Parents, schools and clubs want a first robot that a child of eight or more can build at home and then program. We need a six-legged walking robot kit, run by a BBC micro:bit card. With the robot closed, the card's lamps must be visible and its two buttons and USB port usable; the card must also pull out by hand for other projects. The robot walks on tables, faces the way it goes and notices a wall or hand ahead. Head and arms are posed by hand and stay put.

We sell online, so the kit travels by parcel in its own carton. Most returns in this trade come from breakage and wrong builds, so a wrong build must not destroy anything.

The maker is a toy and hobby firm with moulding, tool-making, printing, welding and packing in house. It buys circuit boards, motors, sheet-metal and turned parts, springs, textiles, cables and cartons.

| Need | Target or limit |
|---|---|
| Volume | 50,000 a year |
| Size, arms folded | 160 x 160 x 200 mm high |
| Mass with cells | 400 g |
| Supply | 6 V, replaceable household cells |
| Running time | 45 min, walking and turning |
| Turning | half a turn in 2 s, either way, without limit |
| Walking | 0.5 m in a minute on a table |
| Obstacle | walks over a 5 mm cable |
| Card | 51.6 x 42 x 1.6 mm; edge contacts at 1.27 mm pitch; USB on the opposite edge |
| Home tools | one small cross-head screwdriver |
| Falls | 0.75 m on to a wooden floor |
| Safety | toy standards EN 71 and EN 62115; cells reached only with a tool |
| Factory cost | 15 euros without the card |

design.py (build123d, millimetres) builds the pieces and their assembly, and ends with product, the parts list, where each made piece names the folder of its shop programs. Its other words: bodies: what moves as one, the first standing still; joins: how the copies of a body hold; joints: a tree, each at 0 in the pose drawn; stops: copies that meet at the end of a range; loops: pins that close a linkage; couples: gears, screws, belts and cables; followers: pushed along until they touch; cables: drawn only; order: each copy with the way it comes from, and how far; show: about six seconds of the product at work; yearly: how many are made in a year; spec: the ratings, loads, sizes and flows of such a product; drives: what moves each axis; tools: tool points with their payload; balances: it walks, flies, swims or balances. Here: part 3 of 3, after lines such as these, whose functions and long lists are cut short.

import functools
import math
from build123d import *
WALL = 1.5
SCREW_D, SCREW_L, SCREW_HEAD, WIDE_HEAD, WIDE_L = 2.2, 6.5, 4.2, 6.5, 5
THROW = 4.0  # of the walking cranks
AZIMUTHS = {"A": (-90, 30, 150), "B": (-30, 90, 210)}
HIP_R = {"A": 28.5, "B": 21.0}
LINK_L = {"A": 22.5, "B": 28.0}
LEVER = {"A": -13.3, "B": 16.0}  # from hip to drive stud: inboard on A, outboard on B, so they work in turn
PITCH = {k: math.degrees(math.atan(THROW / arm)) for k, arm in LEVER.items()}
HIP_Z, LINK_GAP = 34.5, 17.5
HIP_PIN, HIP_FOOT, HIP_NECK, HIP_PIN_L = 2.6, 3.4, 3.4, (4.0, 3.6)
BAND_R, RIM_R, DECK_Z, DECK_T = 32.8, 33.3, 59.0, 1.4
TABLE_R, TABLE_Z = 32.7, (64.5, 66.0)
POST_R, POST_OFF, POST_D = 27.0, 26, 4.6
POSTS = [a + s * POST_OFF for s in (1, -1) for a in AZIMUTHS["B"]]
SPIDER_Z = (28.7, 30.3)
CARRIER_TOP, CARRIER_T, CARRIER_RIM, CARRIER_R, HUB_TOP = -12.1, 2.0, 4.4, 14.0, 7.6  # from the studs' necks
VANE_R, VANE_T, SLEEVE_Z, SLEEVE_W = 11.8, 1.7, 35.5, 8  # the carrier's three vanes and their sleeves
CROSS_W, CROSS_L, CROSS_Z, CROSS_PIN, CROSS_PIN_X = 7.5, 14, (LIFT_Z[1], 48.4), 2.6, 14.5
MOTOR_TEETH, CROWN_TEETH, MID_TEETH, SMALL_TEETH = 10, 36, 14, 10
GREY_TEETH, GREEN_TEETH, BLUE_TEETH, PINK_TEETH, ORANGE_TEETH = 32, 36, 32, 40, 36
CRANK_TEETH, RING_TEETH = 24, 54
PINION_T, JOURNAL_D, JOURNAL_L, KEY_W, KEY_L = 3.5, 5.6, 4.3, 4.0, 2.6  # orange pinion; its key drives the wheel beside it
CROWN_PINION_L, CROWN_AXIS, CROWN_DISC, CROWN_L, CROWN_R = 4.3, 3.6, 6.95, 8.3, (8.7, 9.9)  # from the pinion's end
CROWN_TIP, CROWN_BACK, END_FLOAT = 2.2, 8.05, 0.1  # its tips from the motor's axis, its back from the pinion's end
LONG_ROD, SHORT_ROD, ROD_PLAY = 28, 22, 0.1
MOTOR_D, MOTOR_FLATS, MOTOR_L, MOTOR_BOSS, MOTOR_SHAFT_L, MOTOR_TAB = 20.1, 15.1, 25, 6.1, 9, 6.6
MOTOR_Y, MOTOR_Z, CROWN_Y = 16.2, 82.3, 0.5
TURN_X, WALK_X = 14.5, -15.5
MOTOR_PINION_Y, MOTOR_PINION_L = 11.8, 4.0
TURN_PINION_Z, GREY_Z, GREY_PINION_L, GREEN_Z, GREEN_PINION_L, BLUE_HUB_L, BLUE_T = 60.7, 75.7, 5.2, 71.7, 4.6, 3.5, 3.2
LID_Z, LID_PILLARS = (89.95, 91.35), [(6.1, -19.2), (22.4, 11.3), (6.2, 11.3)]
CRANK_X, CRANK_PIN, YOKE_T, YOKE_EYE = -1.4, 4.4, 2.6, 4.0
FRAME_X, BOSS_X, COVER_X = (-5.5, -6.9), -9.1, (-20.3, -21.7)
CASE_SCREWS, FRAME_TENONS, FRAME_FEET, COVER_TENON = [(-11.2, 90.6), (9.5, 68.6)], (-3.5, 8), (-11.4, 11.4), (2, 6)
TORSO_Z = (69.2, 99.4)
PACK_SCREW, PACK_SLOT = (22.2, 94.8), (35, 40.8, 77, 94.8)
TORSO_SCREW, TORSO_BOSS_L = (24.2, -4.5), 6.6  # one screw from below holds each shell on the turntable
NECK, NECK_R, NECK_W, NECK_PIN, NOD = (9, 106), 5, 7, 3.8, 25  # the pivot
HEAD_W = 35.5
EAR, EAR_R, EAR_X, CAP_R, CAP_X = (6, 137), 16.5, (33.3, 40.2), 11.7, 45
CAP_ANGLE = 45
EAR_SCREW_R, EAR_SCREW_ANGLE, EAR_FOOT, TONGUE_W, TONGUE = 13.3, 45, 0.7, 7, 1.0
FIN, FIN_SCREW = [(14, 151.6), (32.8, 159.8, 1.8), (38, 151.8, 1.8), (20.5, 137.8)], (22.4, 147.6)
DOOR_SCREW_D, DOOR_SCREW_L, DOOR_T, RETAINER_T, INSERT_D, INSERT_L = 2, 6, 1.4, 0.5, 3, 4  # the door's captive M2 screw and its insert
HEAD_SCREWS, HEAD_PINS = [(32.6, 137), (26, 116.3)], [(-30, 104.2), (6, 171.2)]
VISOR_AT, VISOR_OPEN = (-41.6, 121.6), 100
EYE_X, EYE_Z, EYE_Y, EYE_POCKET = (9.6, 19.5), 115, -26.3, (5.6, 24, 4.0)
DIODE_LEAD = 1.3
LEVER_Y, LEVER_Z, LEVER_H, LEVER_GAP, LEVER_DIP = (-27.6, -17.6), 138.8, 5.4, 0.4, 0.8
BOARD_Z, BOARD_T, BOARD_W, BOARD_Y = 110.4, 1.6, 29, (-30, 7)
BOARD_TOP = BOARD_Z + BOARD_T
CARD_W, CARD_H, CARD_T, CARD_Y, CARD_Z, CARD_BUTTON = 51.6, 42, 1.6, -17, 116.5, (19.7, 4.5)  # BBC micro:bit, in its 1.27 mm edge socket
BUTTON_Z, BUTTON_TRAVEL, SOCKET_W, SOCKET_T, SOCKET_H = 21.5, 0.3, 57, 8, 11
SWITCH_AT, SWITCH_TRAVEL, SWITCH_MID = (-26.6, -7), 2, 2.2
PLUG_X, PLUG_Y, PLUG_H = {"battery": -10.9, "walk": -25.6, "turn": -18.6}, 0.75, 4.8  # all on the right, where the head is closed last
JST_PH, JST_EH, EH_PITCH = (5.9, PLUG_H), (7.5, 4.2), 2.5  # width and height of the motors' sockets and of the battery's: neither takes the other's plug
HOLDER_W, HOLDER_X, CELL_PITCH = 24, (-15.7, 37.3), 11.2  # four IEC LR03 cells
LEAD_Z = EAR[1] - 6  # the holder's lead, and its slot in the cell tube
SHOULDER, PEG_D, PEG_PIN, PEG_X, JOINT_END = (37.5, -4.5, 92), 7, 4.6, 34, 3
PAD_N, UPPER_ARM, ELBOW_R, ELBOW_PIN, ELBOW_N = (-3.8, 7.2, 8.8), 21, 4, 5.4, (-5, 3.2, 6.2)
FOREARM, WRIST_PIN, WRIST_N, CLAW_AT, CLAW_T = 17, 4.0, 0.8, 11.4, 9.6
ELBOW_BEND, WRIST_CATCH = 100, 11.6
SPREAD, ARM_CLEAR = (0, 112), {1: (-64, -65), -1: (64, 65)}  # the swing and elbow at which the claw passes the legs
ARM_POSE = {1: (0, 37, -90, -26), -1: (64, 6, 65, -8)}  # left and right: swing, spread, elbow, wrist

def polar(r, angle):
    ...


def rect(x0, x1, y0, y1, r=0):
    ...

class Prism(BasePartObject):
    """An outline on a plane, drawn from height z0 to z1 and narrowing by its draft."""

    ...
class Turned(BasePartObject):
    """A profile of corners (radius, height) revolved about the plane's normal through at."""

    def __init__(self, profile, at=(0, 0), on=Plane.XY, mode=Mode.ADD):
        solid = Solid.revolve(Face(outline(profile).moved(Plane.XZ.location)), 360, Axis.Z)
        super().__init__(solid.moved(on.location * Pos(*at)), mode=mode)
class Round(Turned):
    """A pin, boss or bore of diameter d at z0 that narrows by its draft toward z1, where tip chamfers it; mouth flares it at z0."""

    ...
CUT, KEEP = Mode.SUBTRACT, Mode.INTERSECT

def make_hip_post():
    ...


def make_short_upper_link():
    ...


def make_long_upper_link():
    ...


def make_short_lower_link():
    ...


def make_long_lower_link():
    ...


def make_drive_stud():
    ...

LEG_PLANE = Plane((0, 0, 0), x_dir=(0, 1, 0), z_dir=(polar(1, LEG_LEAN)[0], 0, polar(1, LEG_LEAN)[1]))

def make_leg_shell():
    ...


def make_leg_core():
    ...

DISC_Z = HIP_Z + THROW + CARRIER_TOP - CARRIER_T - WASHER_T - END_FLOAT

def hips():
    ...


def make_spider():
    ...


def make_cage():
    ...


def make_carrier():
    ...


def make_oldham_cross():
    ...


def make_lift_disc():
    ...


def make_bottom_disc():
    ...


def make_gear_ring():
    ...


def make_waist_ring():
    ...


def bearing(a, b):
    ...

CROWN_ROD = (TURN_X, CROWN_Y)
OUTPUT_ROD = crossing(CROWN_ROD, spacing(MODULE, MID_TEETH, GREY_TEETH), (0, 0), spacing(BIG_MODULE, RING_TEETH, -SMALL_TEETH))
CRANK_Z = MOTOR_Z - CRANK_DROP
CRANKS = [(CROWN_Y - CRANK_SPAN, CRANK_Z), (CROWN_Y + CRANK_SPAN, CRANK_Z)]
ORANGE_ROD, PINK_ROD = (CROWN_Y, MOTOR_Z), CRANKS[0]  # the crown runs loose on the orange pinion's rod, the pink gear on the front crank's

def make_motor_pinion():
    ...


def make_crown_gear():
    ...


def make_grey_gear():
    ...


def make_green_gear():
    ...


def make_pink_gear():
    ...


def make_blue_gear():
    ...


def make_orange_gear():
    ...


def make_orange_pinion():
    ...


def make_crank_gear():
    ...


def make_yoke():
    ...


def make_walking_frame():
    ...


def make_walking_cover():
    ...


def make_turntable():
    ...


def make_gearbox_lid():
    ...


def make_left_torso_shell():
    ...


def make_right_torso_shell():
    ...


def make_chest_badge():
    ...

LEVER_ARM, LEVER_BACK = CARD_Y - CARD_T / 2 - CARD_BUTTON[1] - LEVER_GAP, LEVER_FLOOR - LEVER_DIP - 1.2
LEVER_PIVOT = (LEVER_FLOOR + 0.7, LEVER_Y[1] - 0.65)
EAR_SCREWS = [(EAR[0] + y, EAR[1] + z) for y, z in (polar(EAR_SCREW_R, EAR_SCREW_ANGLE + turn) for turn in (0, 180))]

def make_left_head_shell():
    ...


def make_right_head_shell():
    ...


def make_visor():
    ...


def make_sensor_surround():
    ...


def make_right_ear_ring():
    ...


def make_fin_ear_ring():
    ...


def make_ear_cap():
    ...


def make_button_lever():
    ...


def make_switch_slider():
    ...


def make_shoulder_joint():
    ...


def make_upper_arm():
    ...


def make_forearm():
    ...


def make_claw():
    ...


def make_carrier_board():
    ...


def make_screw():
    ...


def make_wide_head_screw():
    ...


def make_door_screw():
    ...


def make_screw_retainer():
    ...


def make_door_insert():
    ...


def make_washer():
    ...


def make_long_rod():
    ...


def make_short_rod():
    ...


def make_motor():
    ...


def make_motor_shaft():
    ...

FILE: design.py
def make_card():
    half, t = CARD_W / 2, CARD_T / 2
    with BuildPart() as card:  # its fingers lie on z = 0, its lamps face -y
        Prism([(-half, 0, 1), (half, 0, 1), (half, CARD_H, 3), (-half, CARD_H, 3)], -t, t, Plane.XZ, 0)
        for x in (-21.6, -11.4, 0, 11.4, 21.6):
            Round((x, 8.7), 4, -t, t, Plane.XZ, 0, mode=CUT)
        for x in (-CARD_BUTTON[0], CARD_BUTTON[0]):
            Prism(rect(x - 3, x + 3, BUTTON_Z - 3, BUTTON_Z + 3), t, t + 3.4, Plane.XZ, 0)
            Round((x, BUTTON_Z), 3.5, t + 3.4, t + 2 - BUTTON_TRAVEL, Plane.XZ, 0, mode=CUT)
        with Locations(Plane.XZ.offset(t) * Pos(0, BUTTON_Z)):
            with GridLocations(4, 4, 5, 5):
                Box(0.9, 1.7, 1.2)
        Prism(rect(-3.8, 3.8, CARD_H - 5, CARD_H + 0.6), -t, -t - 2.7, Plane.XZ, 0)  # micro-USB
        Prism(rect(-19, -11, CARD_H - 7.5, CARD_H), -t, -t - 4.8, Plane.XZ, 0)  # battery socket
        Prism(rect(-5.5, 5.5, 15, 26), -t, -t - 3, Plane.XZ, 0)
        Prism(rect(11, 18, 20, 27), -t, -t - 1, Plane.XZ, 0)
    return card.part


def make_card_button():
    with BuildPart() as button:
        Round((0, 0), 3.4, CARD_T / 2 + 2, CARD_T / 2 + CARD_BUTTON[1], Plane.XZ, 0)
    return button.part


def make_card_socket():
    with BuildPart() as socket:
        Prism(rect(-SOCKET_W / 2, SOCKET_W / 2, -SOCKET_T / 2, SOCKET_T / 2), 0, SOCKET_H, draft=0)
        Prism(rect(-CARD_W / 2 - 0.1, CARD_W / 2 + 0.1, 0.02 - CARD_T / 2, CARD_T / 2 - 0.02), CARD_Z - BOARD_TOP, SOCKET_H, draft=0, mode=CUT)
    return socket.part


def make_infrared_diode():
    high = EYE_Z - BOARD_TOP
    with BuildPart() as diode:  # a 5 mm case looking along -y, its leads bent down to the board
        Turned([(0, 0), (2.9, 0), (2.9, 1), (2.5, 1), (2.5, 8.6, 2.4), (0, 8.6)], (0, high), Plane.XZ)
        for x in (-1.27, 1.27):
            Prism([(DIODE_LEAD + 0.25, high + 0.25), (DIODE_LEAD + 0.25, 0), (DIODE_LEAD - 0.25, 0), (DIODE_LEAD - 0.25, high - 0.25), (-0.1, high - 0.25), (-0.1, high + 0.25)], x - 0.25, x + 0.25, Plane.YZ, 0)
    return diode.part


def make_switch():
    with BuildPart() as body:  # its lever points to -y and slides along x
        Prism(rect(-4.3, 4.3, -2.25, 2.25), 0, 2 * SWITCH_MID, draft=0)
        Prism(rect(-1.1 - SWITCH_TRAVEL / 2, 1.1 + SWITCH_TRAVEL / 2, -2.25, -1.25), SWITCH_MID - 0.85, SWITCH_MID + 0.85, draft=0, mode=CUT)
    return body.part


def make_switch_lever():
    with BuildPart() as lever:
        Prism(rect(-1, 1, -6.25, -1.3), SWITCH_MID - 0.75, SWITCH_MID + 0.75, draft=0)
    return lever.part


def side_socket(width, height, back, mouth):
    """A two-pin socket for side entry; its pins stand at y = 0, its mouth faces +y."""
    half = width / 2
    with BuildPart() as socket:
        Prism(rect(-half, half, -back, mouth), 0, height, draft=0)
        Prism(rect(0.55 - half, half - 0.55, 1.5, mouth), 0.6, height - 0.6, draft=0, mode=CUT)
        Prism(rect(-0.55, 0.55, 2.5, mouth), height - 0.6, height, draft=0, mode=CUT)
    return socket.part


def side_plug(width, height):
    half = width / 2
    with BuildPart() as plug:
        Prism(rect(0.53 - half, half - 0.53, 1.5, 7.4), 0.58, height - 0.58, draft=0)
        Prism(rect(0.05 - half, half - 0.05, 7.4, 8.3), 0.3, height - 0.2, draft=0)
        Prism(rect(-0.45, 0.45, 3, 7.4), height - 0.6, height - 0.1, draft=0)  # its key
    return plug.part


def make_lead_socket():
    return side_socket(*JST_PH, back=1.35, mouth=6.25)


def make_lead_plug():
    return side_plug(*JST_PH)


def make_battery_socket():
    return side_socket(*JST_EH, back=1.5, mouth=6.7)


def make_battery_plug():
    return side_plug(*JST_EH)


CELLS = [(s * CELL_PITCH / 2, t * CELL_PITCH / 2, s * t) for s in (1, -1) for t in (1, -1)]
CELL_L, HOLDER_L = 44.3, HOLDER_X[1] - HOLDER_X[0]


def make_cell_holder():
    half, end = HOLDER_W / 2, HOLDER_L / 2
    with BuildPart() as holder:  # along z; a cross between two end plates
        for side in (1, -1):
            Prism(rect(-half, half, -half, half, 7), side * end, side * (end - 2), draft=0)
        Prism(rect(-half, half, -0.35, 0.35), -end, end, draft=0)
        Prism(rect(-0.35, 0.35, -half, half), -end, end, draft=0)
        for side in (1, -1):
            Prism(rect(-3.2, 3.2, side * half, side * (half - 0.9)), -end, end, draft=0)
            for x, y, _ in CELLS:
                Turned([(0, side * end), (1.8, side * end), (1.8, side * (end - 0.6)), (1, side * (end - 0.6)), (1, side * (end - 2)), (0, side * (end - 2))], (x, y), mode=CUT)
    return holder.part


def make_cell_contact():
    with BuildPart() as contact:  # a conical spring as it sits under a cell, riveted to the end plate
        Round((0, 0), 7, 0, (HOLDER_L - 4 - CELL_L) / 2 + 0.03, draft=25)
        Turned([(0, 0), (1, 0), (1, -1.4), (1.7, -1.4), (1.7, -1.9), (0, -1.9)])
    return contact.part


def make_cell():
    with BuildPart() as cell:
        Turned([(0, 0), (4.75, 0), (5.15, 0.5), (5.15, 42.6), (4.75, 43.1), (1.85, 43.1), (1.85, CELL_L), (0, CELL_L)])
    return cell.part


# Places


def hip_at(tripod, azimuth):
    return Rot(0, 0, azimuth) * Pos(HIP_R[tripod], 0, HIP_Z)


def link_at(tripod, azimuth, rise=0):
    return hip_at(tripod, azimuth) * Pos(0, 0, rise) * Rot(0, -PITCH[tripod], 0)

def knee_at(tripod, azimuth):
    x, z = polar(LINK_L[tripod], PITCH[tripod])
    return hip_at(tripod, azimuth) * Pos(x, 0, z)


def upright(at, z, angle=0):
    return Pos(*at, z) * Rot(0, 0, angle)


def sideways(at, x, way, angle=0):
    """On an axis through (y, z), from x along way, turned by angle from +y toward +z."""
    return Plane((x, *at), x_dir=(0, *polar(1, angle)), z_dir=(way, 0, 0)).location


def motor_at(x, y=MOTOR_Y, angle=0):
    return Pos(x, y, MOTOR_Z) * Rot(90, 0, 0) * Rot(0, 0, angle)


def in_mesh(angle, teeth, centre, other_teeth, other):
    """The angle of a tooth of the other gear, if this one has a tooth at angle."""
    line = bearing(centre, other)
    return line + 180 + (180 - (angle - line) * teeth) / other_teeth


def arm_at(side):
    """Shoulder joint, upper arm, forearm and claw."""
    (x, y, z), (swing, drop, elbow, wrist) = SHOULDER, ARM_POSE[side]
    joint = Pos(side * x, y, z) * Rot(0, 0, 90 - 90 * side) * Rot(swing, 0, 0)
    upper = joint * Rot(0, drop, 0)
    fore = upper * Pos(UPPER_ARM, 0, 0) * Rot(0, 0, elbow)
    return joint, upper, fore, fore * Pos(FOREARM, 0, WRIST_N) * Rot(wrist, 0, 0)


def point(place, *at):
    return list((place * Pos(*at)).position)


def axis_of(place, *along):
    return list((place * Pos(*along)).position - place.position)


SIDES = (1, -1)
CARRIER_AT = Pos(0, 0, HIP_Z + THROW)
HOLDER_AT = sideways(EAR, sum(HOLDER_X) / 2, 1)
SWITCH_OFF = SWITCH_AT[1] - SWITCH_TRAVEL / 2
BLUE_Z = TURN_PINION_Z + PINION_T + JOURNAL_L

RING_LINE = bearing((0, 0), OUTPUT_ROD)
BLUE_ANGLE = RING_LINE * (1 - RING_TEETH / SMALL_TEETH)
GREEN_ANGLE = in_mesh(BLUE_ANGLE, BLUE_TEETH, OUTPUT_ROD, MID_TEETH, CROWN_ROD)
GREY_ANGLE = in_mesh(GREEN_ANGLE, GREEN_TEETH, CROWN_ROD, SMALL_TEETH, OUTPUT_ROD)
TURN_CROWN_ANGLE = in_mesh(GREY_ANGLE, GREY_TEETH, OUTPUT_ROD, MID_TEETH, CROWN_ROD)
TURN_MOTOR_ANGLE = 90 + (180 + (TURN_CROWN_ANGLE - 90) * CROWN_TEETH) / MOTOR_TEETH
ORANGE_ANGLE = in_mesh(0, CRANK_TEETH, CRANKS[0], SMALL_TEETH, ORANGE_ROD)
PINK_ANGLE = in_mesh(ORANGE_ANGLE, ORANGE_TEETH, ORANGE_ROD, SMALL_TEETH, PINK_ROD)
WALK_CROWN_ANGLE = in_mesh(PINK_ANGLE, PINK_TEETH, PINK_ROD, MID_TEETH, ORANGE_ROD)
WALK_MOTOR_ANGLE = 180 + (180 - WALK_CROWN_ANGLE * CROWN_TEETH) / MOTOR_TEETH

if __name__ == "__main__":
    post, core, shell, stud = make_hip_post(), make_leg_core(), make_leg_shell(), make_drive_stud()
    short_upper, long_upper, short_lower, long_lower = make_short_upper_link(), make_long_upper_link(), make_short_lower_link(), make_long_lower_link()
    motor, shaft, pinion, crown, orange_pinion, crank = make_motor(), make_motor_shaft(), make_motor_pinion(), make_crown_gear(), make_orange_pinion(), make_crank_gear()
    screw, wide_screw, long_rod, short_rod = make_screw(), make_wide_head_screw(), make_long_rod(), make_short_rod()
    joint, upper_arm, forearm, claw, cap, lever = make_shoulder_joint(), make_upper_arm(), make_forearm(), make_claw(), make_ear_cap(), make_button_lever()
    diode, socket, plug, button, cell, contact = make_infrared_diode(), make_lead_socket(), make_lead_plug(), make_card_button(), make_cell(), make_cell_contact()
    assembly = Compound(children=[
        Pos() * make_gear_ring(),  # Gear ring-1
        Pos() * make_waist_ring(),  # Waist ring-1
        Pos() * make_cage(),  # Cage-1
        Pos() * make_spider(),  # Spider-1
        CARRIER_AT * make_carrier(),  # Carrier-1
        Pos() * make_oldham_cross(),  # Oldham cross-1
        Pos() * make_lift_disc(),  # Lift disc-1
        Pos(0, 0, DISC_Z) * make_bottom_disc(),  # Bottom disc-1
        Pos(0, 0, DISC_Z) * make_washer(),  # Washer-1
        *[hip_at(k, a) * post for k, a in hips()],  # Hip post
        *[knee_at(k, a) * core for k, a in hips()],  # Leg core
        *[knee_at(k, a) * LEG_PLANE.location * shell for k, a in hips()],  # Leg shell
        *[CARRIER_AT * Pos(*polar(HIP_R[k] + LEVER[k], a)) * stud for k, a in hips()],  # Drive stud
        *[link_at("A", a, LINK_GAP) * short_upper for a in AZIMUTHS["A"]],  # Short upper link
        *[link_at("B", a, LINK_GAP) * long_upper for a in AZIMUTHS["B"]],  # Long upper link
        *[link_at("A", a) * short_lower for a in AZIMUTHS["A"]],  # Short lower link
        *[link_at("B", a) * long_lower for a in AZIMUTHS["B"]],  # Long lower link
        Pos() * make_turntable(),  # Turntable-1
        Pos() * make_walking_frame(),  # Walking frame-1
        Pos() * make_walking_cover(),  # Walking cover-1
        Pos() * make_gearbox_lid(),  # Gearbox lid-1
        *[motor_at(x) * motor for x in (TURN_X, WALK_X)],  # Motor
        *[motor_at(x) * shaft for x in (TURN_X, WALK_X)],  # Motor shaft
        motor_at(TURN_X, MOTOR_PINION_Y, TURN_MOTOR_ANGLE) * pinion,  # Motor pinion-1
        motor_at(WALK_X, MOTOR_PINION_Y, WALK_MOTOR_ANGLE) * pinion,  # Motor pinion-2
        upright(CROWN_ROD, MOTOR_Z - CROWN_AXIS, TURN_CROWN_ANGLE) * crown,  # Crown gear-1
        upright(OUTPUT_ROD, GREY_Z, GREY_ANGLE) * make_grey_gear(),  # Grey gear-1
        upright(CROWN_ROD, GREEN_Z, GREEN_ANGLE) * make_green_gear(),  # Green gear-1
        upright(OUTPUT_ROD, BLUE_Z, BLUE_ANGLE) * make_blue_gear(),  # Blue gear-1
        upright(OUTPUT_ROD, TURN_PINION_Z, BLUE_ANGLE) * orange_pinion,  # Orange pinion-1
        upright(OUTPUT_ROD, TURN_PINION_Z + 1) * long_rod,  # Long rod-1
        upright(CROWN_ROD, TABLE_Z[1] - 0.3) * long_rod,  # Long rod-2
        sideways(ORANGE_ROD, WALK_X + CROWN_AXIS, -1, WALK_CROWN_ANGLE) * crown,  # Crown gear-2
        sideways(PINK_ROD, BOSS_X - 0.2, -1, PINK_ANGLE) * make_pink_gear(),  # Pink gear-1
        sideways(ORANGE_ROD, CRANK_X - PINION_T - JOURNAL_L, -1, ORANGE_ANGLE) * make_orange_gear(),  # Orange gear-1
        sideways(ORANGE_ROD, CRANK_X, -1, ORANGE_ANGLE) * orange_pinion,  # Orange pinion-2
        *[sideways(at, CRANK_X, 1) * crank for at in CRANKS],  # Crank gear
        *[sideways(at, CRANK_X - 0.2, -1) * short_rod for at in (*CRANKS, ORANGE_ROD)],  # Short rod
        Pos() * make_yoke(),  # Yoke-1
        Pos() * make_left_torso_shell(),  # Left torso shell-1
        Pos() * make_right_torso_shell(),  # Right torso shell-1
        Pos() * make_chest_badge(),  # Chest badge-1
        Pos() * make_left_head_shell(),  # Left head shell-1
        Pos() * make_right_head_shell(),  # Right head shell-1
        Pos() * make_visor(),  # Visor-1
        Pos() * make_sensor_surround(),  # Sensor surround-1
        Pos() * make_fin_ear_ring(),  # Fin ear ring-1
        Pos(0, 2 * EAR[0], 0) * Rot(0, 0, 180) * make_right_ear_ring(),  # Right ear ring-1
        *[sideways(EAR, side * EAR_X[1], side, CAP_ANGLE) * cap for side in SIDES],  # Ear cap
        *[Pos(0, 0, LEVER_Z) * Rot(0, 90 - 90 * side, 0) * lever for side in SIDES],  # Button lever
        sideways((SWITCH_OFF, BOARD_TOP + SWITCH_MID), 0, -1) * make_switch_slider(),  # Switch slider-1
        Pos(0, 0, BOARD_Z) * make_carrier_board(),  # Carrier board-1
        Pos(0, CARD_Y, BOARD_TOP) * make_card_socket(),  # Card socket-1
        Pos(0, CARD_Y, CARD_Z) * make_card(),  # Card-1
        *[Pos(side * CARD_BUTTON[0], CARD_Y, CARD_Z + BUTTON_Z) * button for side in SIDES],  # Card button
        *[Pos(side * EYE_X[0], EYE_Y, BOARD_TOP) * diode for side in SIDES],  # Infrared emitter
        *[Pos(side * EYE_X[1], EYE_Y, BOARD_TOP) * diode for side in SIDES],  # Infrared receiver
        upright(SWITCH_AT, BOARD_TOP, -90) * make_switch(),  # Switch-1
        upright((SWITCH_AT[0], SWITCH_OFF), BOARD_TOP, -90) * make_switch_lever(),  # Switch lever-1
        *[Pos(PLUG_X[motor], PLUG_Y, BOARD_TOP) * socket for motor in ("walk", "turn")],  # Lead socket
        *[Pos(PLUG_X[motor], PLUG_Y, BOARD_TOP) * plug for motor in ("walk", "turn")],  # Lead plug
        Pos(PLUG_X["battery"], PLUG_Y, BOARD_TOP) * make_battery_socket(),  # Battery socket-1
        Pos(PLUG_X["battery"], PLUG_Y, BOARD_TOP) * make_battery_plug(),  # Battery plug-1
        HOLDER_AT * make_cell_holder(),  # Cell holder-1
        *[HOLDER_AT * Pos(x, y) * Rot(turn, 0, 0) * Pos(0, 0, 2 - HOLDER_L / 2) * contact for x, y, _ in CELLS for turn in (0, 180)],  # Cell contact
        *[HOLDER_AT * Pos(x, y) * Rot(90 - 90 * way, 0, 0) * Pos(0, 0, -CELL_L / 2) * cell for x, y, way in CELLS],  # Cell
        *[arm_at(side)[0] * joint for side in SIDES],  # Shoulder joint
        *[arm_at(side)[1] * upper_arm for side in SIDES],  # Upper arm
        *[arm_at(side)[2] * forearm for side in SIDES],  # Forearm
        *[arm_at(side)[3] * claw for side in SIDES],  # Claw
        *[upright(polar(POST_R, a), DECK_Z + DECK_T) * screw for a in POSTS[:3]],  # Screw
        *[upright(polar(POST_R, a), SPIDER_Z[0]) * Rot(180, 0, 0) * screw for a in POSTS[3:]],  # Screw
        *[sideways(at, COVER_X[1], -1) * screw for at in CASE_SCREWS],  # Screw
        *[upright(at, LID_Z[1]) * screw for at in LID_PILLARS[:2]],  # Screw
        sideways(PACK_SCREW, WALL, 1) * screw,  # Screw-11
        *[sideways(at, -WALL, -1) * screw for at in HEAD_SCREWS],  # Screw
        Pos(0, 0, DISC_Z - WALL) * Rot(180, 0, 0) * screw,  # Screw-14
        *[sideways((y, z + THROW), CRANK_X + YOKE_T + 2 * END_FLOAT, 1) * wide_screw for y, z in CRANKS],  # Wide-head screw
        *[upright(polar(POST_R, a), SPIDER_Z[0]) * Rot(180, 0, 0) * screw for a in POSTS[:3]],  # Screw
        *[sideways(at, WALL - EAR_X[0], 1) * screw for at in EAR_SCREWS],  # Screw
        *[Pos(side * TORSO_SCREW[0], TORSO_SCREW[1], TORSO_Z[0] - WALL) * Rot(180, 0, 0) * screw for side in SIDES],  # Screw
        sideways(FIN_SCREW, HEAD_W + 0.1 + DOOR_T, 1) * make_door_screw(),  # Door screw-1
        sideways(FIN_SCREW, HEAD_W + 0.1 - RETAINER_T, 1) * make_screw_retainer(),  # Screw retainer-1
        sideways(FIN_SCREW, HEAD_W + 0.1 - RETAINER_T, 1) * make_door_insert(),  # Door insert-1
        *[sideways(SHOULDER[1:], side * (SHOULDER[0] + JOINT_END), side) * wide_screw for side in SIDES],  # Wide-head screw
    ])


# The product


X, Y, Z = [1, 0, 0], [0, 1, 0], [0, 0, 1]
LEFT, RIGHT, FRONT, REAR, ABOVE, BELOW = X, [-1, 0, 0], [0, -1, 0], Y, Z, [0, 0, -1]


def copies(name, *numbers):
    return [f"{name}-{n}" for n in numbers]


def moulded(material, finish, *names):
    return {name: {"folder": name.lower().replace(" ", "_"), "material": material, "finish": finish} for name in names}


def bought(name, material, finish, grams, **more):
    return {"bought": name, "material": material, "finish": finish, "grams": grams, **more}


def hinge(name, on, moves, at, axis, **more):
    return {"name": name, "type": "hinge", "on": on, "moves": moves, "at": list(at), "axis": list(axis), **more}


def slide(name, on, moves, at, axis, ends, **more):
    return {**hinge(name, on, moves, at, axis, **more), "type": "slide", "range": ends}


def geared(follows, drive, ratio, *between):
    return {"follows": follows, "drive": drive, "ratio": ratio, "between": list(between)}


def put(what, way=None, travel=40):
    what = [what] if isinstance(what, str) else what
    return {"put": what, **({} if way is None else {"path": way} if isinstance(way[0], list) else {"from": way, "travel": travel})}


def group(name, *steps):
    return {"group": name, "steps": list(steps)}


def wire(finish, *points):
    """A lead of 0.9 mm through points (body, x, y, z)."""
    spots = [Vector(*p[1:]) for p in points]
    runs = [b - a for a, b in zip(spots, spots[1:])]
    ways = [runs[0], *(a * b.length ** 2 + b * a.length ** 2 for a, b in zip(runs, runs[1:])), runs[-1]]
    return {"d": 0.9, "finish": f"{finish} plastic", "through": [[p[0], list(p[1:]), list(way.normalized())] for p, way in zip(points, ways)]}


MOTOR_NAME, CARD_NAME = "small brushed DC motor 130, 6 V, 12500 rpm, knurled shaft, suppressed with 100 nF across its brushes", "BBC micro:bit controller card 3.3 V with two push buttons"
SWITCH_NAME, HOLDER_NAME = "slide switch OS102011MA1Q, right angle, 0.1 A 12 V", "battery holder 4 x AAA, 6 V, with spring contacts and lead"
pieces = {
    **moulded("ABS", "black plastic", "Gear ring", "Waist ring", "Cage", "Spider", "Carrier", "Oldham cross", "Bottom disc", "Hip post", "Leg core", "Short upper link", "Long upper link",
              "Short lower link", "Long lower link", "Walking frame", "Walking cover", "Gearbox lid", "Chest badge", "Sensor surround", "Fin ear ring", "Right ear ring", "Shoulder joint", "Claw"),
    **moulded("ABS", "white plastic", "Leg shell", "Turntable", "Left torso shell", "Right torso shell", "Left head shell", "Right head shell", "Ear cap", "Button lever", "Switch slider", "Upper arm", "Forearm"),
    **moulded("ABS", "grey plastic", "Lift disc"),
    **moulded("PC", "#17181c plastic", "Visor"),  # smoked, so that the card's lamps show through
    **moulded("acetal (POM)", "white plastic", "Motor pinion", "Crown gear", "Crank gear"),
    **moulded("acetal (POM)", "black plastic", "Drive stud"),
    **moulded("acetal (POM)", "grey plastic", "Grey gear", "Yoke"),
    **moulded("acetal (POM)", "green plastic", "Green gear"),
    **moulded("acetal (POM)", "blue plastic", "Blue gear"),
    **moulded("acetal (POM)", "#e868b0 plastic", "Pink gear"),
    **moulded("acetal (POM)", "orange plastic", "Orange gear", "Orange pinion"),
    "Carrier board": {"folder": "carrier_board", "material": "FR4", "finish": "black plastic"},
    "Screw": {"bought": f"TAPPING {SCREW_D}x{SCREW_L}"},
    "Wide-head screw": bought("tapping screw 2.2 x 5 with 6.5 mm washer head", "steel", "zinc steel", 0.3, threads=[{"male": True, "d": SCREW_D, "pitch": -0.8, "from": [0, 0, 0], "to": [0, 0, -WIDE_L]}]),
    "Door screw": {"bought": f"ISO7045 M{DOOR_SCREW_D}x{DOOR_SCREW_L}"},
    "Screw retainer": bought("nylon retaining washer for M2 screws, 4.8 x 0.5", "PA6", "white plastic", 0.01),
    "Door insert": {"bought": f"INSERT M{DOOR_SCREW_D}x{INSERT_L}"},
    "Washer": {"bought": "ISO7089 M6"},
    "Long rod": bought(f"steel gear shaft 2 x {LONG_ROD}, knurled at one end", "steel", "nickel", 0.7),
    "Short rod": bought(f"steel gear shaft 2 x {SHORT_ROD}, knurled at one end", "steel", "nickel", 0.54),
    "Motor": bought(MOTOR_NAME, "steel", "zinc steel", 16.6),
    "Motor shaft": bought(MOTOR_NAME, "steel", "steel", 0.27),
    "Card": bought(CARD_NAME, "FR4", "black plastic", 8.8),
    "Card button": bought(CARD_NAME, "PA6", "black plastic", 0.03),
    "Card socket": bought("edge connector for micro:bit, 2 x 40 contacts at 1.27 mm, upright", "PA6", "black plastic", 5.5),
    "Infrared emitter": bought("infrared LED 5 mm 940 nm 100 mA, IR333-A", "epoxy", "#3a3f55 plastic", 0.3),
    "Infrared receiver": bought("phototransistor 5 mm with daylight filter, SFH300 FA", "epoxy", "black plastic", 0.3),
    "Switch": bought(SWITCH_NAME, "steel", "zinc steel", 0.5),
    "Switch lever": bought(SWITCH_NAME, "PA6", "black plastic", 0.03),
    "Lead socket": bought("JST PH socket S2B-PH-K, 2 pins, 2 A", "PA6", "white plastic", 0.2),
    "Lead plug": bought("JST PH plug PHR-2 with crimped contacts, 2 A", "PA6", "white plastic", 0.15),
    "Battery socket": bought("JST EH socket S2B-EH, 2 pins, 3 A", "PA6", "white plastic", 0.25),
    "Battery plug": bought("JST EH plug EHR-2 with crimped contacts, 3 A", "PA6", "white plastic", 0.2),
    "Cell holder": bought(HOLDER_NAME, "ABS", "black plastic", 5),
    "Cell contact": bought(HOLDER_NAME, "spring steel", "nickel", 0.15),
    "Cell": {"bought": "CELL AAA", "grams": 11.5},  # alkaline LR03
}

ON_BOARD = ["Card socket-1", "Switch-1", *copies("Infrared emitter", 1, 2), *copies("Infrared receiver", 1, 2), *copies("Lead socket", 1, 2), "Battery socket-1"]
HOLDER = ["Cell holder-1", *copies("Cell contact", *range(1, 9))]
bodies = {
    "base": ["Gear ring-1", "Waist ring-1", "Cage-1", "Spider-1", *copies("Screw", *range(1, 7), 15, 16, 17)],
    "torso": ["Turntable-1", "Walking frame-1", "Walking cover-1", "Gearbox lid-1", "Left torso shell-1", "Right torso shell-1", "Chest badge-1", "Long rod-2",
              *copies("Motor", 1, 2), *copies("Screw", *range(7, 12), 20, 21), *copies("Wide-head screw", 3, 4)],
    "head": ["Left head shell-1", "Right head shell-1", "Sensor surround-1", "Fin ear ring-1", "Right ear ring-1", "Carrier board-1", "Card-1", *ON_BOARD, *HOLDER,
             *copies("Ear cap", 1, 2), *copies("Lead plug", 1, 2), "Battery plug-1", *copies("Cell", 1, 2, 3, 4), *copies("Screw", 12, 13, 18, 19), "Door screw-1", "Screw retainer-1", "Door insert-1"],
    "visor": ["Visor-1"],
    "switch": ["Switch slider-1", "Switch lever-1"],
    "turn pinion": ["Orange pinion-1", "Blue gear-1", "Long rod-1"],
    "green gear": ["Green gear-1"],
    "grey gear": ["Grey gear-1"],
    "turn crown": ["Crown gear-1"],
    "turn rotor": ["Motor shaft-1", "Motor pinion-1"],
    "front crank": ["Crank gear-1", "Short rod-1", "Wide-head screw-1"],
    "rear crank": ["Crank gear-2", "Short rod-2", "Wide-head screw-2"],
    "walk pinion": ["Orange pinion-2", "Orange gear-1", "Short rod-3"],
    "pink gear": ["Pink gear-1"],
    "walk crown": ["Crown gear-2"],
    "walk rotor": ["Motor shaft-2", "Motor pinion-2"],
    "yoke": ["Yoke-1", "Bottom disc-1", "Washer-1", "Screw-14"],
    "lift disc": ["Lift disc-1"],
    "cross": ["Oldham cross-1"],
    "carrier": ["Carrier-1", *copies("Drive stud", *range(1, 7))],
}
joints = [
    hinge("waist", "base", "torso", (0, 0, TABLE_Z[0]), Z),
    hinge("walk", "torso", "front crank", (FRAME_X[1], *CRANKS[0]), X),
    hinge("nod", "torso", "head", (0, *NECK), RIGHT, range=[0, NOD], holds_by=["Left head shell-1", "Left torso shell-1"]),
    hinge("visor", "head", "visor", (0, *VISOR_AT), X, range=[0, VISOR_OPEN], holds_by=["Visor-1", "Sensor surround-1"]),
    slide("switch", "head", "switch", (-HEAD_W, SWITCH_OFF, BOARD_TOP + SWITCH_MID), Y, [0, SWITCH_TRAVEL], holds_by=["Switch lever-1", "Switch-1"]),
    hinge("turn pinion", "torso", "turn pinion", (*OUTPUT_ROD, TABLE_Z[1]), Z),
    hinge("green gear", "torso", "green gear", (*CROWN_ROD, GREEN_Z + 3), Z),
    hinge("grey gear", "torso", "grey gear", (*OUTPUT_ROD, GREY_Z + 3), Z),
    hinge("turn crown", "torso", "turn crown", (*CROWN_ROD, MOTOR_Z), Z),
    hinge("turn rotor", "torso", "turn rotor", (TURN_X, MOTOR_Y, MOTOR_Z), FRONT),
    hinge("rear crank", "torso", "rear crank", (FRAME_X[1], *CRANKS[1]), X),
    hinge("walk pinion", "torso", "walk pinion", (FRAME_X[1], *ORANGE_ROD), X),
    hinge("pink gear", "torso", "pink gear", (BOSS_X - 2, *PINK_ROD), X),
    hinge("walk crown", "torso", "walk crown", (WALK_X, *ORANGE_ROD), X),
    hinge("walk rotor", "torso", "walk rotor", (WALK_X, MOTOR_Y, MOTOR_Z), FRONT),
    hinge("yoke", "front crank", "yoke", (0, CRANKS[0][0], CRANK_Z + THROW), X),
    slide("cross", "base", "cross", (CROSS_PIN_X, 0, sum(CROSS_Z) / 2), X, [-THROW, THROW]),
    slide("lift", "cross", "lift disc", (CROSS_W, 0, sum(CROSS_Z) / 2), Y, [-THROW, THROW]),
    slide("carrier", "lift disc", "carrier", (0, VANE_R - 2, SLEEVE_Z + 1), Z, [-2 * THROW, 0]),
]
loops = [
    {"between": ["yoke", "rear crank"], "at": [0, CRANKS[1][0], CRANK_Z + THROW], "axis": X},
    {"between": ["carrier", "yoke"], "at": point(CARRIER_AT, 0, 0, CARRIER_TOP), "axis": Z},
]
couples = [
    geared("turn pinion", "waist", -RING_TEETH / SMALL_TEETH, "Orange pinion-1", "Gear ring-1"),
    geared("green gear", "turn pinion", -BLUE_TEETH / MID_TEETH, "Green gear-1", "Blue gear-1"),
    geared("grey gear", "green gear", -GREEN_TEETH / SMALL_TEETH, "Grey gear-1", "Green gear-1"),
    geared("turn crown", "grey gear", -GREY_TEETH / MID_TEETH, "Crown gear-1", "Grey gear-1"),
    geared("turn rotor", "turn crown", CROWN_TEETH / MOTOR_TEETH, "Motor pinion-1", "Crown gear-1"),
    geared("walk pinion", "walk", -CRANK_TEETH / SMALL_TEETH, "Orange pinion-2", "Crank gear-1"),
    geared("rear crank", "walk pinion", -SMALL_TEETH / CRANK_TEETH, "Crank gear-2", "Orange pinion-2"),
    geared("pink gear", "walk pinion", -ORANGE_TEETH / SMALL_TEETH, "Pink gear-1", "Orange gear-1"),
    geared("walk crown", "pink gear", -PINK_TEETH / MID_TEETH, "Crown gear-2", "Pink gear-1"),
    geared("walk rotor", "walk crown", -CROWN_TEETH / MOTOR_TEETH, "Motor pinion-2", "Crown gear-2"),
]
joins = [
    ["Waist ring-1", "Gear ring-1", "snap"],
    ["Visor-1", "Sensor surround-1", "snap"],
    ["Card-1", "Card socket-1", "press"],  # the socket's spring contacts grip the card, which pulls out by hand
    *[[name, "Carrier board-1", "solder"] for name in ON_BOARD],
    *[[f"Lead plug-{n}", f"Lead socket-{n}", "press"] for n in (1, 2)], ["Battery plug-1", "Battery socket-1", "press"],  # each plug has a friction catch
    *[[f"Motor pinion-{n}", f"Motor shaft-{n}", "press"] for n in (1, 2)],
    *[[a + "-1", b + "-1", "press"] for a, b in (("Long rod", "Orange pinion"), ("Long rod", "Blue gear"), ("Left torso shell", "Right torso shell"), ("Left head shell", "Right head shell"))],  # shells: seam pins in crush ribs, besides their screws
    ["Long rod-2", "Turntable-1", "press"],
    *[[f"Short rod-{n}", f"Crank gear-{n}", "press"] for n in (1, 2)],
    ["Walking frame-1", "Turntable-1", "snap"],
    ["Short rod-3", "Orange pinion-2", "press"],
    ["Orange gear-1", "Orange pinion-2", "press"],  # two flats drive it, as they do the blue gear; the gears beside them keep both on
    ["Door insert-1", "Left head shell-1", "press"],  # set in hot
    ["Screw retainer-1", "Door screw-1", "press"],
    ["Ear cap-1", "Fin ear ring-1", "snap"],
    ["Ear cap-2", "Right ear ring-1", "snap"],
]
stops = [{"joint": "switch", "at": at, "between": ["Switch lever-1", "Switch-1"]} for at in (0, SWITCH_TRAVEL)]
followers, leg_groups, arm_steps, tools = [], [], [], []
LEVER_TURN = math.degrees((LEVER_GAP + BUTTON_TRAVEL) / (LEVER_PIVOT[0] - CARD_BUTTON[0] + 1.7))

for n, (k, a) in enumerate(hips(), 1):
    upper, lower = (f"{'Short' if k == 'A' else 'Long'} {level} link-{(n - 1) % 3 + 1}" for level in ("upper", "lower"))
    hip, knee, across, inward = hip_at(k, a), knee_at(k, a), [*polar(1, a + 90), 0], [*polar(-3.6, a), 0]
    bodies |= {f"hip {n}": [f"Hip post-{n}"], f"lower link {n}": [lower], f"upper link {n}": [upper], f"leg {n}": [f"Leg core-{n}", f"Leg shell-{n}"]}
    joints += [hinge(f"swing {n}", "base", f"hip {n}", point(hip, 0, 0, -HIP_FOOT - 1), Z),
               hinge(f"lower link {n}", f"hip {n}", f"lower link {n}", point(hip, 0, 0, 0), across),
               hinge(f"upper link {n}", f"hip {n}", f"upper link {n}", point(hip, 0, 0, LINK_GAP), across),
               hinge(f"knee {n}", f"lower link {n}", f"leg {n}", point(knee, 0, 0, 0), across)]
    loops += [{"between": [f"upper link {n}", f"leg {n}"], "at": point(knee, 0, 0, LINK_GAP), "axis": across},
              {"type": "slot", "between": [f"lower link {n}", "carrier"], "at": point(hip, LEVER[k], 0, THROW), "along": axis_of(link_at(k, a), 1, 0, 0)}]  # the link also rocks between the stud's cones
    joins += [[f"Drive stud-{n}", "Carrier-1", "snap"], [f"Leg shell-{n}", f"Leg core-{n}", "snap"], [upper, f"Hip post-{n}", "snap"], [lower, f"Hip post-{n}", "snap"], [lower, f"Leg core-{n}", "snap"]]
    leg_groups.append(group(f"leg {n}", put(f"Hip post-{n}"), put(lower, [inward, [0, 0, -15]]), put(upper, [inward, [0, 0, 15]]),
                            put(f"Drive stud-{n}", [axis_of(link_at(k, a), -9.4, 0, 0), [0, 0, -15]]),
                            put(f"Leg core-{n}", [axis_of(knee * LEG_PLANE.location, 0, -4.5, 0), [*polar(20, a), 0]]), put(f"Leg shell-{n}", axis_of(knee * LEG_PLANE.location, 0, 0, 1), 25)))

for n, side in enumerate(SIDES, 1):
    hand, key_name = ("left", "B") if side == 1 else ("right", "A")
    at_joint, at_upper, at_fore, at_claw = arm_at(side)
    (swing, drop, elbow, _), clear = ARM_POSE[side], ARM_CLEAR[side]
    chain = [f"{hand.title()} torso shell-1", f"Shoulder joint-{n}", f"Upper arm-{n}", f"Forearm-{n}", f"Claw-{n}"]
    links = ["torso", f"{hand} shoulder", f"{hand} upper arm", f"{hand} forearm", f"{hand} claw"]
    bodies |= {link: [copy] for link, copy in zip(links[1:], chain[1:])}
    for k, (name, place, axis, more) in enumerate((("shoulder", at_joint, X, {"after": {f"{hand} spread": -drop, f"{hand} elbow": clear[1] - elbow}}),
                                                   ("spread", at_upper, Y, {"range": [end - drop for end in SPREAD], "after": {f"{hand} shoulder": clear[0] - swing, f"{hand} elbow": clear[1] - elbow}}),
                                                   ("elbow", at_fore, Z, {"range": [-ELBOW_BEND - elbow, ELBOW_BEND - elbow]}), ("wrist", at_claw, X, {}))):
        joints.append(hinge(f"{hand} {name}", links[k], links[k + 1], point(place, 0, 0, 0), axis_of(place, *axis), holds_by=[chain[k + 1], chain[k]], **more))
    joins += [*[[chain[k + 1], chain[k], "snap"] for k in (1, 2, 3)], [f"Button lever-{n}", f"{hand.title()} head shell-1", "snap"]]
    arm_steps += [put(chain[1], [side, 0, 0], 20), put(f"Wide-head screw-{n + 2}", [side, 0, 0], 20),
                  group(f"{hand} arm", put(chain[2]), put(chain[3], axis_of(at_fore, 0, 0, 1), 20), put(chain[4], axis_of(at_claw, 1, 0, 0), 20)), put(f"@{hand} arm", axis_of(at_upper, 0, 0, 1), 14)]
    tools.append({"on": chain[4], "at": point(at_claw, CLAW_AT, 0, 0), "payload_kg": 0})  # the claws are ornaments, and have no rated load
    bodies |= {f"lever {key_name}": [f"Button lever-{n}"], f"button {key_name}": [f"Card button-{n}"]}
    joints += [hinge(f"lever {key_name}", "head", f"lever {key_name}", (side * LEVER_PIVOT[0], LEVER_PIVOT[1], LEVER_Z), [0, 0, -side], range=[0, LEVER_TURN], holds_by="hand"),  # it has no pin, but rocks in its pocket
               slide(f"button {key_name}", "head", f"button {key_name}", (side * CARD_BUTTON[0], LEVER_ARM + 2.4, CARD_Z + BUTTON_Z), Y, [0, BUTTON_TRAVEL])]
    followers.append({"joint": f"button {key_name}", "between": [f"Card button-{n}", f"Button lever-{n}"], "toward": -1})  # the button's own spring returns it, and the lever with it

# Gears, rods, the waist bearing, the yoke's guides and the carrier's slides get silicone grease as they go in; the joints that hold by friction stay dry.
order = [
    put("Carrier-1"), put("Spider-1", ABOVE), *leg_groups, *[put(f"@leg {n}", ABOVE, 50) for n in range(1, 7)],
    put("Cage-1", ABOVE), put("Lift disc-1", ABOVE), put("Oldham cross-1", ABOVE), put("Gear ring-1", ABOVE), put(copies("Screw", 1, 2, 3), ABOVE), put(copies("Screw", 4, 5, 6, 15, 16, 17), BELOW, 20),
    *[group(f"motor {n}", put([f"Motor-{n}", f"Motor shaft-{n}"]), put(f"Motor pinion-{n}", FRONT, 15)) for n in (1, 2)],
    *[group(f"crank {n}", put(f"Crank gear-{n}"), put(f"Short rod-{n}", RIGHT, 20)) for n in (1, 2)],
    group("walking pinion", put("Orange pinion-2"), put("Short rod-3", LEFT, 30)),
    group("walking gearbox", put("Walking frame-1"), put("@walking pinion", LEFT, 30), put("Orange gear-1", RIGHT, 20), put("@crank 1", LEFT, 30), put("@crank 2", LEFT, 30),
          put("Yoke-1", LEFT, 20), put(copies("Wide-head screw", 1, 2), LEFT, 20), put("Pink gear-1", RIGHT, 20), put("@motor 2", RIGHT, 30), put("Crown gear-2", RIGHT, 20), put("Walking cover-1", RIGHT, 30),
          put(copies("Screw", 7, 8), RIGHT, 20)),
    group("torso", put("Turntable-1"), put("Orange pinion-1", BELOW), put("Long rod-1", BELOW), put("Blue gear-1", ABOVE), put("Long rod-2", ABOVE), put("Waist ring-1", ABOVE),
          put("Green gear-1", ABOVE), put("Grey gear-1", ABOVE), put("@motor 1", ABOVE), put("Crown gear-1", ABOVE), put("@walking gearbox", ABOVE, 80), put("Gearbox lid-1", ABOVE), put(copies("Screw", 9, 10), ABOVE),
          put("Right torso shell-1", RIGHT), put("Chest badge-1", LEFT), put("Left torso shell-1", LEFT), put("Screw-11", LEFT), put(copies("Screw", 20, 21), BELOW, 20)),
    put("@torso", ABOVE, 60), put("Washer-1", BELOW, 15), put("Bottom disc-1", BELOW, 15), put("Screw-14", BELOW, 15),
    group("board", put("Carrier board-1"), put(["Switch-1", "Switch lever-1"], ABOVE, 20), put([name for name in ON_BOARD if name != "Switch-1"], ABOVE, 20), put("Switch slider-1", RIGHT, 15),
          put("Sensor surround-1", FRONT, 30)),
    group("left head", put("Left head shell-1"), put("Door insert-1", LEFT, 15), put("@board", RIGHT, 80)),
    group("cells", put(HOLDER), *[put(f"Cell-{n}", [0, x, y], 20) for n, (x, y, _) in enumerate(CELLS, 1)]),
    group("right head", put("Right head shell-1"), put("Right ear ring-1", RIGHT, 20), put(copies("Screw", 18, 19), LEFT), put("Ear cap-2", RIGHT, 20)),
    put("@left head", [[4, 0, 0], [0, 0, 30]]), put(copies("Lead plug", 1, 2), REAR, 12),  # the head's right half is still open for all three plugs
    put("@cells", RIGHT, 60), put("Battery plug-1", REAR, 12), put("@right head", RIGHT, 50), put(copies("Screw", 12, 13), RIGHT), put("Button lever-1", LEFT, 30), put("Button lever-2", RIGHT, 30),
    put(["Card-1", *copies("Card button", 1, 2)], [[0, 0, 7], [0, -3.5, 0], [0, 0, 60]]), {**put("Visor-1", FRONT, 40), "turn": {"at": [0, *VISOR_AT], "axis": X, "angle": 75}},
    group("door", put("Fin ear ring-1"), put("Ear cap-1", LEFT, 20), put("Door screw-1", LEFT, 20), put("Screw retainer-1", RIGHT, 15)),
    {**put("@door", [[0, TONGUE + 0.1, 0], [20, 0, 0]]), "turn": {"at": [EAR_X[0] - WALL, EAR[0] - EAR_R - 0.1, EAR[1]], "axis": BELOW, "angle": 10}}, *arm_steps,
]

TURN_RATIO = RING_TEETH / SMALL_TEETH * BLUE_TEETH / MID_TEETH * GREEN_TEETH / SMALL_TEETH * GREY_TEETH / MID_TEETH * CROWN_TEETH / MOTOR_TEETH
WALK_RATIO = CRANK_TEETH / SMALL_TEETH * ORANGE_TEETH / SMALL_TEETH * PINK_TEETH / MID_TEETH * CROWN_TEETH / MOTOR_TEETH
MOTOR_RATED, MOTOR_STALL, MOTOR_RPM, MESH = 0.0007, 0.0015, 6900, 0.85  # N m, N m at the bridge's current limit, speed under load on used cells, efficiency of a stage


def drive(name, n, ratio, stages):
    gain = ratio * MESH ** stages
    return {"joint": name, "by": [f"Motor-{n}", f"Motor shaft-{n}"], "rated": round(MOTOR_RATED * gain, 3), "peak": round(MOTOR_STALL * gain, 3), "speed": round(MOTOR_RPM * 6 / ratio)}


def into_plug(x, side):
    """The last bend of a lead, which comes from that side into its plug at x."""
    mouth, high = PLUG_Y + 8.3, BOARD_TOP + 2.4
    return [("head", x + side * 1.5, mouth + 5.5, high + 0.3), ("head", x, mouth + 1.5, high), ("head", x, mouth, high)]


def motor_lead(finish, motor_x, tab, plug_x, lane):
    """From a motor's tab, forward between the motors, up the neck and over to its plug; lane is its x in the neck."""
    x, inward, rear, (y, z), outer = motor_x + tab, -math.copysign(1, motor_x), MOTOR_Y + MOTOR_L + 2.05, NECK, tab * motor_x > 0
    high, top = MOTOR_Z + 2.2 * outer, BOARD_TOP + 5 + 0.7 * lane
    behind = [("torso", x + inward * run, rear, high) for run in ((6, 12, 15.6) if outer else (2.6,))]
    return wire(finish, ("torso", x + inward * 0.2, rear, MOTOR_Z), *behind, ("torso", lane, rear - 5, high + 0.6), ("torso", lane, 23, 88), ("torso", lane, 15.5, 93.5), ("torso", lane, y, 101),
                ("torso", lane, y, z + 3), ("head", lane - 2.5, y + 4.5, top - 1), ("head", (lane + plug_x) / 2, y + 8.5 + 0.4 * lane, top), *into_plug(plug_x, 1))

def cell_lead(finish, step):
    """From the holder's inner end through the slot in the cell tube, in a loop that lets the holder be drawn out, to its plug."""
    (y, _), x, plug_x, z = EAR, HOLDER_X[0], PLUG_X["battery"] + step * EH_PITCH / 2, LEAD_Z + 0.5 * step
    return wire(finish, ("head", x, y + 7, z), ("head", x - 2.6, y + 10, z), ("head", x - 2, y + 16, z), ("head", x + 6, y + 19.5, z + 1), ("head", x + 20, y + 19.5, z),
                ("head", x + 26, y + 17, z - 5), ("head", x + 20, y + 15 - step, z - 10), ("head", plug_x + 7, y + 12.5 - step, BOARD_TOP + 7), *into_plug(plug_x, 1))


# Supply: four LR03 cells, 6 V, 2 A peak, by the battery lead to J1 (JST EH, unlike the motors' PH), through a resettable fuse and two MOSFETs that the slide switch turns on. The switch is the only stop: it cuts both motors.
# 6 V rail: one DRV8847, 0.7 A a bridge and 1 A peak. Bridge B (card pins 13, 14) feeds the walking motor by J2, bridge A (15, 16) the turning motor by J3; each runs on 0.25 A.
# A sense resistor limits each bridge to 0.45 A, so a held motor takes 1.2 W. The infrared emitters (pin 12) share that rail.
# 3.3 V rail, 0.25 A, through a Schottky diode that keeps USB power off the motors: the card, the receivers (pins 1, 2) and the buzzer (pin 0). No brakes or encoders; no lead crosses the waist.
cables = [
    motor_lead("red", TURN_X, MOTOR_TAB, PLUG_X["turn"] + 1, 2.1),
    motor_lead("black", TURN_X, -MOTOR_TAB, PLUG_X["turn"] - 1, 0.7),
    motor_lead("blue", WALK_X, MOTOR_TAB, PLUG_X["walk"] + 1, -0.7),
    motor_lead("black", WALK_X, -MOTOR_TAB, PLUG_X["walk"] - 1, -2.1),
    cell_lead("red", 1),
    cell_lead("black", -1),
]

product = {
    "name": "Six-legged programmable robot kit",
    "yearly": 50000,
    "balances": True,  # it walks; it also stands without power
    "pieces": pieces,
    "bodies": bodies,
    "joins": joins,
    "joints": joints,
    "stops": stops,
    "loops": loops,
    "couples": couples,
    "followers": followers,
    "drives": [drive("waist", 1, TURN_RATIO, 5), drive("walk", 2, WALK_RATIO, 4)],
    "tools": tools,
    "cables": cables,
    "order": order,
    "show": [
        {"move": {"switch": SWITCH_TRAVEL}, "seconds": 0.3},
        {"move": {"walk": 540}, "seconds": 1.6, "steady": True},
        {"move": {"waist": 180, "walk": 900}, "seconds": 1.6, "steady": True},
        {"move": {"waist": 360, "walk": 1080}, "seconds": 1.6, "steady": True},
        {"move": {"nod": 15, "left shoulder": -60, "left elbow": 30, "left wrist": 90, "right shoulder": -50, "right spread": 20}, "seconds": 0.7},
        {"move": {"visor": VISOR_OPEN}, "seconds": 0.6},
    ],
    "spec": {"size": [125.8, 136.8, 176], "grams": 330, "volts": 6},
}
